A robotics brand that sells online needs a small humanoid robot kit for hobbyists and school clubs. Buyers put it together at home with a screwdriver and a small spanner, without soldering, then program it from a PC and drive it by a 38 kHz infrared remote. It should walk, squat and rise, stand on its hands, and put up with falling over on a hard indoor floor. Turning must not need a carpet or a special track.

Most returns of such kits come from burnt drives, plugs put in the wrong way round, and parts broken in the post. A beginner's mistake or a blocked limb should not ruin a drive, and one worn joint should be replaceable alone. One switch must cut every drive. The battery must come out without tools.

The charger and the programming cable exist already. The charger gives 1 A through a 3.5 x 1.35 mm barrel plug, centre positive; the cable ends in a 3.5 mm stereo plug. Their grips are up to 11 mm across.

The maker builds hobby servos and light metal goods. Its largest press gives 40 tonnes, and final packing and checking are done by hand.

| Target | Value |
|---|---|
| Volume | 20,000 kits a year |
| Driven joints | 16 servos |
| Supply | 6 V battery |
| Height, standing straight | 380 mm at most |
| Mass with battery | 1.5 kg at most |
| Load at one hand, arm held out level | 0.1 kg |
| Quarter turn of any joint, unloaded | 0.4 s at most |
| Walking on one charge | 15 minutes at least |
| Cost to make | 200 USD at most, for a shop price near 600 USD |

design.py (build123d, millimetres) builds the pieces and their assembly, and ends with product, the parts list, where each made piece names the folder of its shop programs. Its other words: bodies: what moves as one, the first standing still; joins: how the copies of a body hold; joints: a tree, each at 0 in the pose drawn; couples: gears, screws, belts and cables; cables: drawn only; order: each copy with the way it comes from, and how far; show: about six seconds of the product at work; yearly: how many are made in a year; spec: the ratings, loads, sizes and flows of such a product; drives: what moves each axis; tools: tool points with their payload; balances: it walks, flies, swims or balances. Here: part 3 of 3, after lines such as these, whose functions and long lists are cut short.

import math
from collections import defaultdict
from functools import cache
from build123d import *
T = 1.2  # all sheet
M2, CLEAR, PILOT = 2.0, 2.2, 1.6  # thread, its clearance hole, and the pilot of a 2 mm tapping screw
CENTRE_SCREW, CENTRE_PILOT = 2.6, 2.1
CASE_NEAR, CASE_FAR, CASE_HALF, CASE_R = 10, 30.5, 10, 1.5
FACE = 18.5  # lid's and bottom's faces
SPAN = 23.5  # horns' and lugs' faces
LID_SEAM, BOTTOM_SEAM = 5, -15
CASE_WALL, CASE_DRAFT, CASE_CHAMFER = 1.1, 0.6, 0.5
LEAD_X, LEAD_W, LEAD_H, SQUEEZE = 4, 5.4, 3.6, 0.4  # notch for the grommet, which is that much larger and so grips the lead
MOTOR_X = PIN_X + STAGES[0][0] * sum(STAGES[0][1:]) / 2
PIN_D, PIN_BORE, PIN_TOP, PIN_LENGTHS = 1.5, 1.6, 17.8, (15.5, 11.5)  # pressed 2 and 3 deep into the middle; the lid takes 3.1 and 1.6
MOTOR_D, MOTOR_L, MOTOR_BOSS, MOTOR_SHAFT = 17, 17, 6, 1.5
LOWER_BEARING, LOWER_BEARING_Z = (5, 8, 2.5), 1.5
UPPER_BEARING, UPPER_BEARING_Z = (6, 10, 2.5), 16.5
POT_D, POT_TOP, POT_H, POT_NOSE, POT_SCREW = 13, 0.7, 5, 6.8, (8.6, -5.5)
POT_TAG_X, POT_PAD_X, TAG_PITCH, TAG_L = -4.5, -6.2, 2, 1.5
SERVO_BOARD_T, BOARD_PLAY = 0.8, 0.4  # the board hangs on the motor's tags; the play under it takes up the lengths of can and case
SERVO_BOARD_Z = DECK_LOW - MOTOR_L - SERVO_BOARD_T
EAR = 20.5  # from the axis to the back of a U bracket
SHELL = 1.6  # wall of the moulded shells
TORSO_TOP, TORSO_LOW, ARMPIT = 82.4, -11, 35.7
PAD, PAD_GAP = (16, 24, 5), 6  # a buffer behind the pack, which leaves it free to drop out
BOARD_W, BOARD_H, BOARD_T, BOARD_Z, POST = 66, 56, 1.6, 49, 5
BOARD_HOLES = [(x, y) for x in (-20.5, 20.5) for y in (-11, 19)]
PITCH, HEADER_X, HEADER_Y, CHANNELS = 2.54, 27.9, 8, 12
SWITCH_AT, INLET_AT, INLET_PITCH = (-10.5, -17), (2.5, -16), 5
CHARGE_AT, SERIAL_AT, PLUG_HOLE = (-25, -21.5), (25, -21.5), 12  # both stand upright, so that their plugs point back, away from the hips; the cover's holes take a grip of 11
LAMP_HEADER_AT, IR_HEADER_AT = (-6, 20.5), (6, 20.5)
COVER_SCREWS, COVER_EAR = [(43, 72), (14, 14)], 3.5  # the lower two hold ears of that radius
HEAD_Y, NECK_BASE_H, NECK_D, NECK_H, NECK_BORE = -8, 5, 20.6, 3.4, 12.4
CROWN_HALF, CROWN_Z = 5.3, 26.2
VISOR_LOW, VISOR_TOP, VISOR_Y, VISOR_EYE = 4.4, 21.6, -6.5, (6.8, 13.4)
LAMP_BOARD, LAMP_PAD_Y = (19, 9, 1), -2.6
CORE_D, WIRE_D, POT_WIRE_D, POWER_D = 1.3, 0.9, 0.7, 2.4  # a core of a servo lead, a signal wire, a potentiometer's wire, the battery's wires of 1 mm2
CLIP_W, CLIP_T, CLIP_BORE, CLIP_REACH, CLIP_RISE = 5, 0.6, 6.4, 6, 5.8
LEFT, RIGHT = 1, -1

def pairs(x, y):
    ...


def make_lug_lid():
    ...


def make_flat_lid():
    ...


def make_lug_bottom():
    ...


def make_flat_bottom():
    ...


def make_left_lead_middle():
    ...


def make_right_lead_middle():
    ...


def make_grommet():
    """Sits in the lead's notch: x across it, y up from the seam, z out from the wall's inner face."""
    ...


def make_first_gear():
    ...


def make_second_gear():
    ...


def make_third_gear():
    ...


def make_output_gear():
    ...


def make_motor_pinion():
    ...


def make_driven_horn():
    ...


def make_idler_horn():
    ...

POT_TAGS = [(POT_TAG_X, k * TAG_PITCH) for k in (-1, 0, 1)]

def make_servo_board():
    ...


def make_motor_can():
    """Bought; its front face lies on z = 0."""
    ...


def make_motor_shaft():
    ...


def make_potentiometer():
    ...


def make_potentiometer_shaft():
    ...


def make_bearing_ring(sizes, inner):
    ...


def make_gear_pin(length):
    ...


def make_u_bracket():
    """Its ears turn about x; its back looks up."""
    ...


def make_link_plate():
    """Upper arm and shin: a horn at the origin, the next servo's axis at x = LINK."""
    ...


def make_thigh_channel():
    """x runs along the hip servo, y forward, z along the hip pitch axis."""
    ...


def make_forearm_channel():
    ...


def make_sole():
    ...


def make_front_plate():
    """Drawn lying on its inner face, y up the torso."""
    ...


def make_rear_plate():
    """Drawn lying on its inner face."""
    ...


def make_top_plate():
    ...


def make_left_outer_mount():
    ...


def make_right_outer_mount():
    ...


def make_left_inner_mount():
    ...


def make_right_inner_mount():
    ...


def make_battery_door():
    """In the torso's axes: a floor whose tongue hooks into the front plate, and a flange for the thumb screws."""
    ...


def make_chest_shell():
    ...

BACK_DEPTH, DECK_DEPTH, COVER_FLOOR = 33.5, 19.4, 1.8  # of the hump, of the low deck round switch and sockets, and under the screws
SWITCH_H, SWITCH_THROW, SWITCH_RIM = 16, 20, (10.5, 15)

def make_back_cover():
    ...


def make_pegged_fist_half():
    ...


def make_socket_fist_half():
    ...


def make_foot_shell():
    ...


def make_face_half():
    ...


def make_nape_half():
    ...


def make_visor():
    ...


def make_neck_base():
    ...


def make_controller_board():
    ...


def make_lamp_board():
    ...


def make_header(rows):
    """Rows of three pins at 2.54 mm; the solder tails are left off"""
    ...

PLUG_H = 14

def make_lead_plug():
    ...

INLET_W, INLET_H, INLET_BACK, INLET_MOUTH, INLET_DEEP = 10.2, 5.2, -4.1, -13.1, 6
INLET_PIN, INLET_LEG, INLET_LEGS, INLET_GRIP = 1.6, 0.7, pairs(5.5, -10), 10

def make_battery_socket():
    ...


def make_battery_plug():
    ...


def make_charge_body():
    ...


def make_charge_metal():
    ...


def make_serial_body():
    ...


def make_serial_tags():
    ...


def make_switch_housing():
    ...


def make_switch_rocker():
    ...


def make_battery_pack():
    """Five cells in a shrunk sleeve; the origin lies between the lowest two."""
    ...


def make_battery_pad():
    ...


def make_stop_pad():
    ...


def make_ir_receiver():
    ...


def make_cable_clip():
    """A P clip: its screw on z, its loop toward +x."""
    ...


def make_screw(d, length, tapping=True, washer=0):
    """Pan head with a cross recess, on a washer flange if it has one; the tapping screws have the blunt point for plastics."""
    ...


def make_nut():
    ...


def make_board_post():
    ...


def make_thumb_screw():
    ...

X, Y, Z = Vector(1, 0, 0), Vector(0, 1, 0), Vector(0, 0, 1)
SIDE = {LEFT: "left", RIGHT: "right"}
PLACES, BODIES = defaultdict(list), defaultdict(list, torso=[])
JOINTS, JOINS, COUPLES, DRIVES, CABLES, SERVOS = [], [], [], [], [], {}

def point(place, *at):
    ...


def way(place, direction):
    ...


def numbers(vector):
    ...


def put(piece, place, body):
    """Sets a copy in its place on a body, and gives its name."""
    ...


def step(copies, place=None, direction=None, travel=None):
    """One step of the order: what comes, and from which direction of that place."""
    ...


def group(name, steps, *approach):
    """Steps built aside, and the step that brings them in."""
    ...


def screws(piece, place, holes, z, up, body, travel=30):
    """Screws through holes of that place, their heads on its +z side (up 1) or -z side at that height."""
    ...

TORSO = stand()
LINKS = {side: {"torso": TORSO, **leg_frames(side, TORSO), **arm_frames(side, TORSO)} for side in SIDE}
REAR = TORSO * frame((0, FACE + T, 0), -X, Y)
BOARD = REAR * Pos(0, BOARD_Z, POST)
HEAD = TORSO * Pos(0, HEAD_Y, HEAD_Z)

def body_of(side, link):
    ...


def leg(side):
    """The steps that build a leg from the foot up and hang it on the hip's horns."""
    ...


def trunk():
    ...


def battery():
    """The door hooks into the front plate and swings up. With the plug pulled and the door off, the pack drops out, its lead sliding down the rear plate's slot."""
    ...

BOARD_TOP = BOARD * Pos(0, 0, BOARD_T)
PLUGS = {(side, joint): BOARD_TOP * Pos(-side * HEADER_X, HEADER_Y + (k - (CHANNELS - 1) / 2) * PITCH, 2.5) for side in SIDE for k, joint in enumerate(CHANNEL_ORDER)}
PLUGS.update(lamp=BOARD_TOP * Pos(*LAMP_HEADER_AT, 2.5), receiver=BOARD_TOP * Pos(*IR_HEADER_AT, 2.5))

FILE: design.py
def electrics():
    on_board = lambda piece, at: put(piece, BOARD_TOP * Pos(*at, 0), "torso")
    board, housing, socket = put("Controller board", BOARD, "torso"), on_board("Switch housing", SWITCH_AT), on_board("Battery socket", INLET_AT)
    charge, serial = [on_board(piece, CHARGE_AT) for piece in ("Charge body", "Charge metal")], [on_board(piece, SERIAL_AT) for piece in ("Serial body", "Serial tags")]
    pivot = BOARD_TOP * Pos(*SWITCH_AT, SWITCH_H - 1.2)
    rocker = put("Switch rocker", pivot * Rot(X=-SWITCH_THROW / 2), "rocker")
    JOINTS.append({"name": "power", "type": "hinge", "on": "torso", "moves": "rocker", "at": numbers(pivot.position), "axis": numbers(way(pivot, X)), "range": [0, SWITCH_THROW], "holds_by": [housing, rocker]})
    headers = {side: on_board("Servo header", (-side * HEADER_X, HEADER_Y)) for side in SIDE}
    headers.update(lamp=on_board("Small header", LAMP_HEADER_AT), receiver=on_board("Small header", IR_HEADER_AT))
    plugs = {key: put("Lead plug", place, "torso") for key, place in PLUGS.items()}
    power = on_board("Battery plug", INLET_AT)
    JOINS.extend([part, board, "solder"] for part in (housing, socket, charge[1], serial[1], *headers.values()))
    JOINS.extend([[power, socket, "press"], *[[plug, headers[key[0] if isinstance(key, tuple) else key], "press"] for key, plug in plugs.items()]])  # plugs hold by their contact springs
    fitted = [step(board), *[step(parts, BOARD, Z, 6) for parts in ([socket, *headers.values()], charge, serial, [housing, rocker])]]
    plugs = list(plugs.values())
    return [screws("Board post", REAR * Pos(0, BOARD_Z, 0), BOARD_HOLES, 0, 1, "torso"), *group("controller", fitted, BOARD, Z, 10), screws("Plate screw", BOARD_TOP, BOARD_HOLES, 0, 1, "torso"),
            step(plugs[::2], BOARD, Z, 16), step(plugs[1::2], BOARD, Z, 16),
            step(put("Back cover", REAR, "torso"), REAR, Z, 45), screws("Plate screw", REAR, [p for at in COVER_SCREWS for p in pairs(*at)], COVER_FLOOR, 1, "torso"),
            step(power, BOARD, -Y, INLET_DEEP + 1)]


ORDER = [*trunk(), *battery(), *leg(LEFT), *leg(RIGHT), *electrics()]


# ======== Leads

def station(body, place, at, heading, across=None, twist=0):
    """A point on a lead's way, its heading there and, where something sets it, the way in which its cores lie side by side; twist: degrees since the last one."""
    return body, point(place, at), way(place, Vector(heading)).normalized(), way(place, Vector(across)) if across else None, twist


def lay(stations, finishes=("black rubber",) * 3, d=CORE_D, ends=(TAG_PITCH, PITCH)):
    """A flat lead, core by core; it twists no more than its stations ask, and fans out to the pitch of its terminals at both ends."""
    pitches = [ends[0], *[d] * (len(stations) - 2), ends[1]]
    ways, across = [[] for _ in finishes], stations[0][3]
    for k, (body, at, heading, wanted, twist) in enumerate(stations):
        if k and (axis := stations[k - 1][2].cross(heading)).length > 1e-6:
            across = across.rotate(Axis((0, 0, 0), axis), stations[k - 1][2].get_angle(heading))
        across = across.rotate(Axis((0, 0, 0), heading), twist)
        if wanted:
            across = (wanted - heading * wanted.dot(heading)).normalized() * math.copysign(1, wanted.dot(across))
        for core, points in enumerate(ways):
            points.append([body, numbers(at + across * pitches[k] * (core - (len(ways) - 1) / 2)), numbers(heading)])
    CABLES.extend({"d": d, "finish": finish, "through": points} for finish, points in zip(finishes, ways))


SERVO_BOARD_TOP, LEAD_Z = SERVO_BOARD_Z + SERVO_BOARD_T, BOTTOM_SEAM + LEAD_H / 2
GATE_X, GATE_Y = 35.6, FACE + T + POST + BOARD_T + 2.5 + PLUG_H + 6.2  # where the leads have turned out of their plugs


def servo_lead(side, joint, stations):
    """From the servo's board through its grommet, along the stations, and through the back cover's gate into its plug."""
    servo, plug = SERVOS[side, joint], PLUGS[side, joint]
    out, height = servo.lead_side, point(TORSO.inverse(), plug.position).Z
    inside = [station(servo.body, servo.case, (LEAD_X, 0, SERVO_BOARD_TOP), (0, out, 0.5), X),
              *[station(servo.body, servo.case, (LEAD_X, out * y, LEAD_Z), Y * out, X) for y in (CASE_HALF - CASE_WALL - 1, CASE_HALF + 1)]]
    gate = [station("torso", TORSO, (side * GATE_X, GATE_Y, height), X * -side, Y), station("torso", plug, (0, 0, PLUG_H), -Z, X)]
    lay(inside + stations + gate)
    # the potentiometer's wires are 37 long: they are soldered at both ends on the bench, and fold into the case as motor and board follow it in
    tag, turn, bight = POT_TOP - POT_H - TAG_L, 3.2 * POT_WIRE_D, MOTOR_X - MOTOR_D / 2 - 1
    upper, lower = tag - turn, tag - 3 * turn
    fold = [(POT_TAG_X, tag, -Z), (POT_TAG_X + turn, upper, X), (bight - turn, upper, X), (bight, upper - turn, -Z), (bight - turn, lower, -X), (POT_PAD_X + 2.6, lower, -X), (POT_PAD_X, SERVO_BOARD_TOP, -Z)]
    for (_, y), finish in zip(POT_TAGS, ("green rubber", "yellow rubber", "red rubber")):
        lay([station(servo.body, servo.case, (x, y, z), heading, Y) for x, z, heading in fold], [finish], POT_WIRE_D)

def limb_leads(side):
    links, mirrored = LINKS[side], lambda x, y, z: (side * x, y, z)
    on = lambda link, at, heading, across=None, twist=0: station(body_of(side, link), links[link], mirrored(*at), mirrored(*heading), across, side * twist)
    loop = SPAN + T + CLIP_RISE  # from a limb's middle to the middle of its clips
    crest, bight = (85, 79) if side == LEFT else (87, 63)  # how high the slack stands over the shoulder, and how far out it hangs under the arm

    def clips(layer, *names):
        """Upward through the clips, each given by its servo, its link and the way up there; layer is the lead's place in the bundle."""
        found = []
        for joint, link, up in names:
            place = SERVOS[side, joint].clips[body_of(side, link)]
            heading = Y * math.copysign(1, way(place, Y).dot(way(links[link], Vector(up))))
            found.append(station(body_of(side, link), place, (CLIP_REACH + (layer - 1.5) * (CORE_D - 0.1), 0, CLIP_RISE), heading, Z))
        return found

    def up_the_back(layer):
        """Behind the hip, and out in a bow before the gate."""
        step = layer * (CORE_D + 0.15)
        return [on("torso", (43 + step, 30, -5), (-0.35, 0.5, 1), Y), on("torso", (51 + step, 44, 31), (0.05, 0.25, 1), Y)]

    def folded_slack(layer):
        """The ankle's leads need more: an S beside the back cover, which they draw on through their clips."""
        x = 41.5 + 4.6 * layer
        fold = [((28.5, 20), Z), ((28.5, 36), Z), ((33.5, 41), Y), ((38.5, 36), -Z), ((38.5, 23), -Z), ((43.5, 18), Y), ((48.5, 23), Z)]
        return [on("torso", (43, 27 + layer * (CORE_D + 0.15), -5), (-0.3, 0.2, 1)), *[on("torso", (x, *at), heading, X) for at, heading in fold],
                on("torso", (x + 0.8, GATE_Y, 36 + layer), Z, Y, 60)]

    leg_clips = [("ankle pitch", "ankle", Z), ("ankle pitch", "shin", Z), ("knee", "shin", Z), ("knee", "thigh", (0, -1, 1)), ("hip pitch", "hip", Z)]
    round_case = lambda joint, x, rise: [station((s := SERVOS[side, joint]).body, s.case, (x, s.lead_side * y, -z), (rise * k, s.lead_side * ahead, -out), X if k == 0 else None)
                                         for k, (y, z, ahead, out) in enumerate(((17.5, 21, 0, 1), (9, 29.5, -1, 0.25)))]
    servo_lead(side, "ankle roll", [on("foot", (6.4, 17.4, 15.4), (0.55, 0.85, 0)), on("foot", (11.4, 20.6, 11.2), (0.45, 0.2, -1)), on("foot", (17, 21, 6.5), (1, 0, 0), Y),  # round the end of the bracket's lip
                                    on("foot", (23.5, 20.5, 13), (0.1, -0.1, 1)), on("foot", (23, 17, 28), (0.4, -0.2, 1)), *clips(0, *leg_clips), *folded_slack(0)])
    servo_lead(side, "ankle pitch", [*round_case("ankle pitch", 7, 0.4), *clips(1, *leg_clips[1:]), *folded_slack(1)])
    servo_lead(side, "knee", [*round_case("knee", 7, 0.4), *clips(2, *leg_clips[3:]), *up_the_back(2)])
    servo_lead(side, "hip pitch", [*round_case("hip pitch", 9, 0.3), on("hip", (loop + 3, 8, -2 * EAR - 11), (0, 1, 0.2)), *clips(3, *leg_clips[4:]), *up_the_back(3)])
    servo_lead(side, "hip roll", [on("torso", (44.6, 17.8, 4.8), (-0.1, 1, 0.4)), on("torso", (40.8, 20.8, 14), (-0.15, 0, 1), Y), on("torso", (45, 23.5, 25), (0.9, 0.3, 0.7)),  # close under the bracket's sweep
                                  on("torso", (55, 29, 30), (0.6, 0.8, 0.3)), on("torso", (58, 44, 40), (0, 0.4, 1), Y)])
    # the arm's leads take half a twist, which brings the pulse to the header's inner pole
    servo_lead(side, "elbow", [on("forearm", (17, 19.5, -2), (0, 1, 0.4)), on("upper arm", (15.5, 29.5, -43), (0, 0.4, 1)), *clips(1.5, ("shoulder roll", "upper arm", Z)),
                               on("upper arm", (17, 31, -3), (-0.1, 0, 1), twist=50), on("torso", (72, 33, crest - 2), (-1, 0.2, -0.1), twist=50), on("torso", (52, 45, 81), (-1, 0.4, -0.1), Y, 50),
                               on("torso", (44, 47, 75), (0, 0.1, -1)), on("torso", (50.5, 48, 69.5), (1, 0.1, -0.1)), on("torso", (57, 49, 63), (0, 0, -1)), on("torso", (49, 49, 56), (-1, 0, -0.1))])
    servo_lead(side, "shoulder roll", [on("upper arm", (17, 19, -1), (0.1, 0.6, 0.8)), on("torso", (72, 27, crest), (-1, 0.3, -0.1)), on("torso", (60, 31, 66), (0, 0.2, -1)),
                                       on("torso", (bight, 39, 30), (0.1, 0.2, -1), twist=-35), on("torso", (bight - 6, 47, 17), (-1, 0.6, 0), twist=-35), on("torso", (bight / 2 + 23, 56, 36), (-0.1, 0, 1), Y, -35)])
    servo_lead(side, "shoulder pitch", [on("torso", (22.5, 14, 61), (0.8, 0.8, -0.3)), on("torso", (30, 20.5, 59), (1, 0.6, 0), Z), on("torso", (41, 30, 59), (0.5, 1, 0), Z),
                                        on("torso", (43, 42, 60.5), (-0.3, 1, 0.1), twist=50)])


def body_leads():
    on = lambda at, heading, across=X: station("torso", TORSO, at, heading, across)
    on_head = lambda at, heading: station("torso", HEAD, at, heading, X)

    def into(plug, poles=3):
        """Over the board's upper edge, and round into the plug's first poles."""
        x, y, z = point(TORSO.inverse(), point(PLUGS[plug], (poles - 3) * PITCH / 2, 0, PLUG_H))
        return [on((x, y - 15, z + 9), Y), on((x, y, z + 9), Y), on((x, y + 4.5, z + 4.5), -Z), on((x, y, z), -Y)]

    lay([on_head((0, VISOR_Y + 0.75 * SHELL + LAMP_BOARD[2], VISOR_EYE[1] + LAMP_PAD_Y), Y), on_head((0, 0, 6), -Z), on((0, HEAD_Y, TORSO_TOP - 2), -Z), on((2, 15, 63), Y), on((4, 22, 72.5), Z), *into("lamp", 2)],
        ("red rubber", "black rubber"), WIRE_D)
    lay([on_head((0, -0.1, CROWN_Z + 1.5), Y), on_head((0, 9.5, CROWN_Z), (0, 1, -0.6)), on_head((0, 19, 10), (0, 0.35, -1)), on((0.4, 19, TORSO_TOP + 4), (0, 1, -1)), on((-1.4, 22.6, TORSO_TOP - 1), (-0.4, 0.8, -1)), *into("receiver")], d=WIRE_D)
    x, y, z = point(TORSO.inverse(), point(BOARD_TOP, INLET_AT[0], INLET_AT[1] + INLET_MOUTH - INLET_GRIP, INLET_H / 2))
    lay([on((0, FACE - PAD_GAP, 2.4), (0, 1, -0.4)), on((x / 4, FACE + 1, 0.3), (-0.15, 1, 0)), on((x, y, z), Z)], ("red rubber", "black rubber"), POWER_D, (POWER_D + 0.6, INLET_PITCH))


limb_leads(LEFT)
limb_leads(RIGHT)
body_leads()


if __name__ == "__main__":
    assembly = Compound(children=[
        *[at * make_u_bracket() for at in PLACES["U bracket"]],  # U bracket
        *[at * make_link_plate() for at in PLACES["Link plate"]],  # Link plate
        *[at * make_thigh_channel() for at in PLACES["Thigh channel"]],  # Thigh channel
        *[at * make_forearm_channel() for at in PLACES["Forearm channel"]],  # Forearm channel
        *[at * make_sole() for at in PLACES["Sole"]],  # Sole
        *[at * make_front_plate() for at in PLACES["Front plate"]],  # Front plate
        *[at * make_rear_plate() for at in PLACES["Rear plate"]],  # Rear plate
        *[at * make_top_plate() for at in PLACES["Top plate"]],  # Top plate
        *[at * make_left_outer_mount() for at in PLACES["Left outer mount"]],  # Left outer mount
        *[at * make_right_outer_mount() for at in PLACES["Right outer mount"]],  # Right outer mount
        *[at * make_left_inner_mount() for at in PLACES["Left inner mount"]],  # Left inner mount
        *[at * make_right_inner_mount() for at in PLACES["Right inner mount"]],  # Right inner mount
        *[at * make_battery_door() for at in PLACES["Battery door"]],  # Battery door
        *[at * make_chest_shell() for at in PLACES["Chest shell"]],  # Chest shell
        *[at * make_back_cover() for at in PLACES["Back cover"]],  # Back cover
        *[at * make_pegged_fist_half() for at in PLACES["Pegged fist half"]],  # Pegged fist half
        *[at * make_socket_fist_half() for at in PLACES["Socket fist half"]],  # Socket fist half
        *[at * make_foot_shell() for at in PLACES["Foot shell"]],  # Foot shell
        *[at * make_face_half() for at in PLACES["Face half"]],  # Face half
        *[at * make_nape_half() for at in PLACES["Nape half"]],  # Nape half
        *[at * make_visor() for at in PLACES["Visor"]],  # Visor
        *[at * make_neck_base() for at in PLACES["Neck base"]],  # Neck base
        *[at * make_lug_lid() for at in PLACES["Lug lid"]],  # Lug lid
        *[at * make_flat_lid() for at in PLACES["Flat lid"]],  # Flat lid
        *[at * make_left_lead_middle() for at in PLACES["Left lead middle"]],  # Left lead middle
        *[at * make_right_lead_middle() for at in PLACES["Right lead middle"]],  # Right lead middle
        *[at * make_lug_bottom() for at in PLACES["Lug bottom"]],  # Lug bottom
        *[at * make_flat_bottom() for at in PLACES["Flat bottom"]],  # Flat bottom
        *[at * make_driven_horn() for at in PLACES["Driven horn"]],  # Driven horn
        *[at * make_idler_horn() for at in PLACES["Idler horn"]],  # Idler horn
        *[at * make_grommet() for at in PLACES["Grommet"]],  # Grommet
        *[at * make_motor_pinion() for at in PLACES["Motor pinion"]],  # Motor pinion
        *[at * make_first_gear() for at in PLACES["First gear"]],  # First gear
        *[at * make_second_gear() for at in PLACES["Second gear"]],  # Second gear
        *[at * make_third_gear() for at in PLACES["Third gear"]],  # Third gear
        *[at * make_output_gear() for at in PLACES["Output gear"]],  # Output gear
        *[at * make_servo_board() for at in PLACES["Servo board"]],  # Servo board
        *[at * make_controller_board() for at in PLACES["Controller board"]],  # Controller board
        *[at * make_lamp_board() for at in PLACES["Lamp board"]],  # Lamp board
        *[at * make_battery_pad() for at in PLACES["Battery pad"]],  # Battery pad
        *[at * make_stop_pad() for at in PLACES["Stop pad"]],  # Stop pad
        *[at * make_motor_can() for at in PLACES["Motor can"]],  # Motor can
        *[at * make_motor_shaft() for at in PLACES["Motor shaft"]],  # Motor shaft
        *[at * make_potentiometer() for at in PLACES["Potentiometer"]],  # Potentiometer
        *[at * make_potentiometer_shaft() for at in PLACES["Potentiometer shaft"]],  # Potentiometer shaft
        *[at * make_bearing_ring(LOWER_BEARING, False) for at in PLACES["Lower bearing outer ring"]],  # Lower bearing outer ring
        *[at * make_bearing_ring(LOWER_BEARING, True) for at in PLACES["Lower bearing inner ring"]],  # Lower bearing inner ring
        *[at * make_bearing_ring(UPPER_BEARING, False) for at in PLACES["Upper bearing outer ring"]],  # Upper bearing outer ring
        *[at * make_bearing_ring(UPPER_BEARING, True) for at in PLACES["Upper bearing inner ring"]],  # Upper bearing inner ring
        *[at * make_gear_pin(PIN_LENGTHS[0]) for at in PLACES["Long gear pin"]],  # Long gear pin
        *[at * make_gear_pin(PIN_LENGTHS[1]) for at in PLACES["Short gear pin"]],  # Short gear pin
        *[at * make_screw(M2, 26) for at in PLACES["Case screw"]],  # Case screw
        *[at * make_screw(M2, 15) for at in PLACES["Lug bottom screw"]],  # Lug bottom screw
        *[at * make_screw(M2, 10) for at in PLACES["Flat bottom screw"]],  # Flat bottom screw
        *[at * make_screw(M2, 11) for at in PLACES["Neck screw"]],  # Neck screw
        *[at * make_screw(M2, 6) for at in PLACES["Tapping screw"]],  # Tapping screw
        *[at * make_screw(M2, 5) for at in PLACES["Potentiometer screw"]],  # Potentiometer screw
        *[at * make_screw(M2, 4.5) for at in PLACES["Horn screw"]],  # Horn screw
        *[at * make_screw(CENTRE_SCREW, 7) for at in PLACES["Centre screw"]],  # Centre screw
        *[at * make_screw(CENTRE_SCREW, 5, washer=8) for at in PLACES["Idler screw"]],  # Idler screw
        *[at * make_screw(M2, 4, tapping=False) for at in PLACES["Plate screw"]],  # Plate screw
        *[at * make_screw(M2, 5, tapping=False) for at in PLACES["Cross screw"]],  # Cross screw
        *[at * make_nut() for at in PLACES["Nut"]],  # Nut
        *[at * make_thumb_screw() for at in PLACES["Thumb screw"]],  # Thumb screw
        *[at * make_board_post() for at in PLACES["Board post"]],  # Board post
        *[at * make_cable_clip() for at in PLACES["Cable clip"]],  # Cable clip
        *[at * make_battery_pack() for at in PLACES["Battery pack"]],  # Battery pack
        *[at * make_battery_socket() for at in PLACES["Battery socket"]],  # Battery socket
        *[at * make_battery_plug() for at in PLACES["Battery plug"]],  # Battery plug
        *[at * make_charge_body() for at in PLACES["Charge body"]],  # Charge body
        *[at * make_charge_metal() for at in PLACES["Charge metal"]],  # Charge metal
        *[at * make_serial_body() for at in PLACES["Serial body"]],  # Serial body
        *[at * make_serial_tags() for at in PLACES["Serial tags"]],  # Serial tags
        *[at * make_switch_housing() for at in PLACES["Switch housing"]],  # Switch housing
        *[at * make_switch_rocker() for at in PLACES["Switch rocker"]],  # Switch rocker
        *[at * make_header(CHANNELS) for at in PLACES["Servo header"]],  # Servo header
        *[at * make_header(1) for at in PLACES["Small header"]],  # Small header
        *[at * make_lead_plug() for at in PLACES["Lead plug"]],  # Lead plug
        *[at * make_ir_receiver() for at in PLACES["IR receiver"]],  # IR receiver
    ])


def thread(male, d, pitch, start, end):
    return {"male": male, "d": d, "pitch": pitch, "from": [0, 0, start], "to": [0, 0, end]}


def tapping(d, length, finish):
    return {"bought": f"small pan-head tapping screw {d:g} x {length:g}", "material": "steel", "finish": finish, "threads": [thread(True, d, -0.45 * d, 0, -length)]}


def both(**turns):
    """The same turns of left and right joints."""
    return {f"{name} {joint.replace('_', ' ')}": angle for joint, angle in turns.items() for name in SIDE.values()}


def crouch(hip, knee):
    """The ankles keep the soles flat."""
    return both(hip_pitch=hip, knee=knee, ankle_pitch=knee - hip)


def sway(angle):
    return {f"{name} {joint}": side * angle for joint in ("hip roll", "ankle roll") for side, name in SIDE.items()}


SHOW = [{"move": {**both(shoulder_roll=50, elbow=-55), **crouch(-22, -45)}, "seconds": 1}, {"light": True, "seconds": 0.2},
        {"move": {**both(shoulder_roll=65, elbow=-140), **crouch(22, 50)}, "seconds": 1.2},
        {"move": {**both(shoulder_roll=0, elbow=-30), **crouch(0, 0), **sway(14), "left shoulder pitch": 85, "right shoulder pitch": -40}, "seconds": 1.2},
        {"move": {**both(shoulder_roll=15), **sway(-8), "left shoulder pitch": -40, "right shoulder pitch": 85}, "seconds": 1.2},
        {"move": {**both(shoulder_pitch=0, shoulder_roll=0, elbow=0), **sway(0)}, "seconds": 1.2}]

SHEET = {"material": "aluminium 5052-H32", "finish": "#cbbf85 anodised aluminium"}
BLACK_ABS, GOLD_ABS = {"material": "ABS", "finish": "#1d1f21 plastic"}, {"material": "ABS", "finish": "#c2b677 paint", "inside": "#1d1f21 plastic"}
SMOKED, RUBBER, FOAM = {"material": "PC", "finish": "#26272a translucent plastic"}, {"material": "rubber NBR", "finish": "black rubber"}, {"material": "foam", "finish": "dark grey foam"}
NYLON, GEAR_NYLON = {"material": "PA6-GF30", "finish": "#17181a plastic"}, {"material": "PA6-GF30", "finish": "dark grey plastic"}
ACETAL, BRASS, FR4 = {"material": "acetal (POM)", "finish": "white plastic"}, {"material": "brass C360", "finish": "brass"}, {"material": "FR4", "finish": "#14603a plastic"}
MOTOR = "brushed DC motor 17 x 17, 6 V, 11600 rpm, 4.4 mN m and 0.9 A at stall, knurled shaft 1.5"
POT = "servo potentiometer 13 mm, 5k linear, flatted shaft 3"
SWITCH = "rocker switch for circuit boards 15 x 10.5, 1-pole, 3 A"
CHARGE_SOCKET, SERIAL_SOCKET = "upright DC barrel socket 3.5 x 1.35, for boards, 12 V 2 A", "upright audio jack socket for boards 3.5 mm, stereo, 15 mm high"

product = {
    "name": "16-servo humanoid robot kit",
    "yearly": 20000,
    "pieces": {
        "U bracket": {"folder": "u_bracket", **SHEET},
        "Link plate": {"folder": "link_plate", **SHEET},
        "Thigh channel": {"folder": "thigh_channel", **SHEET},
        "Forearm channel": {"folder": "forearm_channel", **SHEET},
        "Sole": {"folder": "sole", **SHEET},
        "Front plate": {"folder": "front_plate", **SHEET},
        "Rear plate": {"folder": "rear_plate", **SHEET},
        "Top plate": {"folder": "top_plate", **SHEET},
        "Left outer mount": {"folder": "left_outer_mount", **SHEET},
        "Right outer mount": {"folder": "right_outer_mount", **SHEET},
        "Left inner mount": {"folder": "left_inner_mount", **SHEET},
        "Right inner mount": {"folder": "right_inner_mount", **SHEET},
        "Battery door": {"folder": "battery_door", **SHEET},
        "Chest shell": {"folder": "chest_shell", **BLACK_ABS},
        "Back cover": {"folder": "back_cover", **BLACK_ABS},
        "Pegged fist half": {"folder": "pegged_fist_half", **BLACK_ABS},
        "Socket fist half": {"folder": "socket_fist_half", **BLACK_ABS},
        "Foot shell": {"folder": "foot_shell", **BLACK_ABS},
        "Face half": {"folder": "face_half", **GOLD_ABS},
        "Nape half": {"folder": "nape_half", **GOLD_ABS},
        "Visor": {"folder": "visor", **SMOKED},
        "Neck base": {"folder": "neck_base", **NYLON},
        "Lug lid": {"folder": "lug_lid", **NYLON},
        "Flat lid": {"folder": "flat_lid", **NYLON},
        "Left lead middle": {"folder": "left_lead_middle", **NYLON},
        "Right lead middle": {"folder": "right_lead_middle", **NYLON},
        "Lug bottom": {"folder": "lug_bottom", **NYLON},
        "Flat bottom": {"folder": "flat_bottom", **NYLON},
        "Driven horn": {"folder": "driven_horn", **NYLON},
        "Idler horn": {"folder": "idler_horn", **NYLON},
        "Grommet": {"folder": "grommet", **RUBBER},
        "Motor pinion": {"folder": "motor_pinion", **BRASS},
        "First gear": {"folder": "first_gear", **ACETAL},
        "Second gear": {"folder": "second_gear", **GEAR_NYLON},
        "Third gear": {"folder": "third_gear", **GEAR_NYLON},
        "Output gear": {"folder": "output_gear", **GEAR_NYLON},
        "Servo board": {"folder": "servo_board", **FR4},
        "Controller board": {"folder": "controller_board", **FR4},
        "Lamp board": {"folder": "lamp_board", **FR4},
        "Battery pad": {"folder": "battery_pad", **FOAM},
        "Stop pad": {"folder": "stop_pad", **FOAM},
        "Motor can": {"bought": MOTOR, "material": "steel", "finish": "zinc steel", "grams": 19.7},
        "Motor shaft": {"bought": MOTOR, "material": "steel", "finish": "steel", "grams": 0.26},
        "Potentiometer": {"bought": POT, "material": "PA6-GF30", "finish": "dark grey plastic", "grams": 1.5},
        "Potentiometer shaft": {"bought": POT, "material": "brass", "finish": "brass", "grams": 0.4},
        "Lower bearing outer ring": {"bought": "ball bearing MR85ZZ 5 x 8 x 2.5", "material": "bearing steel 100Cr6", "finish": "steel", "grams": 0.22},
        "Lower bearing inner ring": {"bought": "ball bearing MR85ZZ 5 x 8 x 2.5", "material": "bearing steel 100Cr6", "finish": "steel", "grams": 0.13},
        "Upper bearing outer ring": {"bought": "ball bearing MR106 6 x 10 x 2.5", "material": "bearing steel 100Cr6", "finish": "steel", "grams": 0.37},
        "Upper bearing inner ring": {"bought": "ball bearing MR106 6 x 10 x 2.5", "material": "bearing steel 100Cr6", "finish": "steel", "grams": 0.2},
        "Long gear pin": {"bought": "hardened and ground steel pin 1.5 x 15.5", "material": "bearing steel 100Cr6", "finish": "steel", "grams": 0.2},
        "Short gear pin": {"bought": "hardened and ground steel pin 1.5 x 11.5", "material": "bearing steel 100Cr6", "finish": "steel", "grams": 0.15},
        "Case screw": tapping(M2, 26, "blackened steel"),
        "Lug bottom screw": tapping(M2, 15, "nickel"),
        "Flat bottom screw": tapping(M2, 10, "nickel"),
        "Neck screw": tapping(M2, 11, "nickel"),
        "Tapping screw": tapping(M2, 6, "nickel"),
        "Potentiometer screw": tapping(M2, 5, "nickel"),
        "Horn screw": tapping(M2, 4.5, "nickel"),  # a longer one would scrape the case
        "Centre screw": tapping(CENTRE_SCREW, 7, "nickel"),
        "Idler screw": {"bought": "washer-head tapping screw 2.6 x 5", "material": "steel", "finish": "nickel", "grams": 0.56, "threads": [thread(True, CENTRE_SCREW, -1.17, 0, -5)]},
        "Plate screw": {"bought": "ISO7045 M2x4", "finish": "nickel"},  # with a locking patch on its thread
        "Cross screw": {"bought": "ISO7045 M2x5", "finish": "nickel"},
        "Nut": {"bought": "ISO10511 M2", "finish": "nickel"},
        "Thumb screw": {"bought": "knurled thumb screw M2 x 4, head 6.4 x 6", "material": "brass", "finish": "nickel", "grams": 1.55, "threads": [thread(True, M2, 0.4, 0, -4)]},
        "Board post": {"bought": "male-female hexagon standoff M2 x 5 + 3, 4 across flats, brass", "material": "brass", "finish": "brass", "grams": 0.58, "threads": [thread(True, M2, 0.4, 0, -3), thread(False, M2, 0.4, POST, POST - 3.5)]},
        "Cable clip": {"bought": "nylon P-clip 6 mm, 5 wide, M2, clear", "material": "PA6", "finish": "clear", "grams": 0.15},
        "Battery pack": {"bought": "NiMH battery pack 6 V 1000 mAh, five 2/3 A cells, high drain, with 15 A fuse and thermal cut-out", "material": "NiMH cells in a PVC sleeve", "finish": "#9fc47c plastic", "grams": 112},
        "Battery socket": {"bought": "battery socket XT30PW-M, 2 poles at 5 mm, 15 A steady and 30 A for a minute, right angle", "material": "brass in PA6", "finish": "white plastic", "grams": 1.1},
        "Battery plug": {"bought": "battery plug XT30U-F with its cap, 2 poles at 5 mm, 15 A steady and 30 A for a minute, keyed", "material": "brass in PA6", "finish": "white plastic", "grams": 1.2},
        "Charge body": {"bought": CHARGE_SOCKET, "material": "PBT", "finish": "black plastic", "grams": 0.65},
        "Charge metal": {"bought": CHARGE_SOCKET, "material": "brass, nickel-plated", "finish": "nickel", "grams": 0.11},
        "Serial body": {"bought": SERIAL_SOCKET, "material": "PA6, glass-filled", "finish": "black plastic", "grams": 0.95},
        "Serial tags": {"bought": SERIAL_SOCKET, "material": "phosphor bronze, tinned", "finish": "tinned", "grams": 0.028},
        "Switch housing": {"bought": SWITCH, "material": "PA6", "finish": "black plastic", "grams": 1.8},
        "Switch rocker": {"bought": SWITCH, "material": "PA6", "finish": "#b8202a plastic", "grams": 0.4},
        "Servo header": {"bought": "pin header 3 x 12 with side walls 9.5 high, 2.54 mm pitch, 3 A a pin, made to order", "material": "brass in PBT", "finish": "black plastic", "grams": 2.9},
        "Small header": {"bought": "straight header, one row of three pins at 2.54 mm, 3 A a pin", "material": "brass in PBT", "finish": "black plastic", "grams": 0.2},
        "Lead plug": {"bought": "servo plug, 3 poles at 2.54 mm, 3 A", "material": "PBT", "finish": "black plastic", "grams": 0.5},
        "IR receiver": {"bought": "infrared receiver 38 kHz, 5 V, shielded", "material": "epoxy in a steel shield", "finish": "#5c574e paint", "grams": 0.6},
    },
    "bodies": BODIES,
    "joins": JOINS,
    "joints": JOINTS,
    "couples": COUPLES,
    "drives": DRIVES,
    # Supply: five NiMH cells, 6 V and 1000 mAh, behind the pack's 15 A fuse and thermal cut-out; red and black wire of 1 mm2 to the 15 A plug, which stands out of the back cover.
    # Charging: 1 A from the plug-in charger, through the charge socket and a resettable fuse of its own, with the robot switched off.
    # Servo rail: 6 V from a 60 A transistor, on planes to both headers; 0.9 A a servo at stall and 14.4 A with all stalled, about 3 A in all when walking. A resettable fuse of 3 A feeds every three channels, and guards their 3 A plugs and leads.
    # The rocker switch carries only the transistor's gate current; it is the only stop, and cuts every drive.
    # Logic rail: 5 V and 0.1 A from the controller's regulator, behind a resettable fuse. Programs come in by the serial socket, at 5 V: the level shifter is taken to be in the cable
    # Each of the 16 servos: a lead of ground, 6 V and pulse from its own channel; inside, a bridge of four 12 A transistors, each with its own gate drive and each leg interlocked, drives and brakes the motor through its tags.
    # Three wires bring the potentiometer to the processor's analogue input; a thermistor at the motor's tag goes to another, and the processor lets a blocked motor go at 70 C.
    # Head lamp: 10 mA from a port pin, two wires through the neck. Infrared receiver: ground, 5 V and signal to an input, three wires down the nape. There are no holding brakes.
    "cables": CABLES,
    "order": ORDER,
    "balances": True,  # it walks; switched off, its joints give way
    "tools": [{"on": f"Pegged fist half-{k}", "at": numbers(point(LINKS[side]["forearm"], 0, 0, -92)), "payload_kg": 0.1} for k, side in enumerate(SIDE, 1)],
    "show": SHOW,
    "spec": {"grams": 1300, "volts": 6},
}
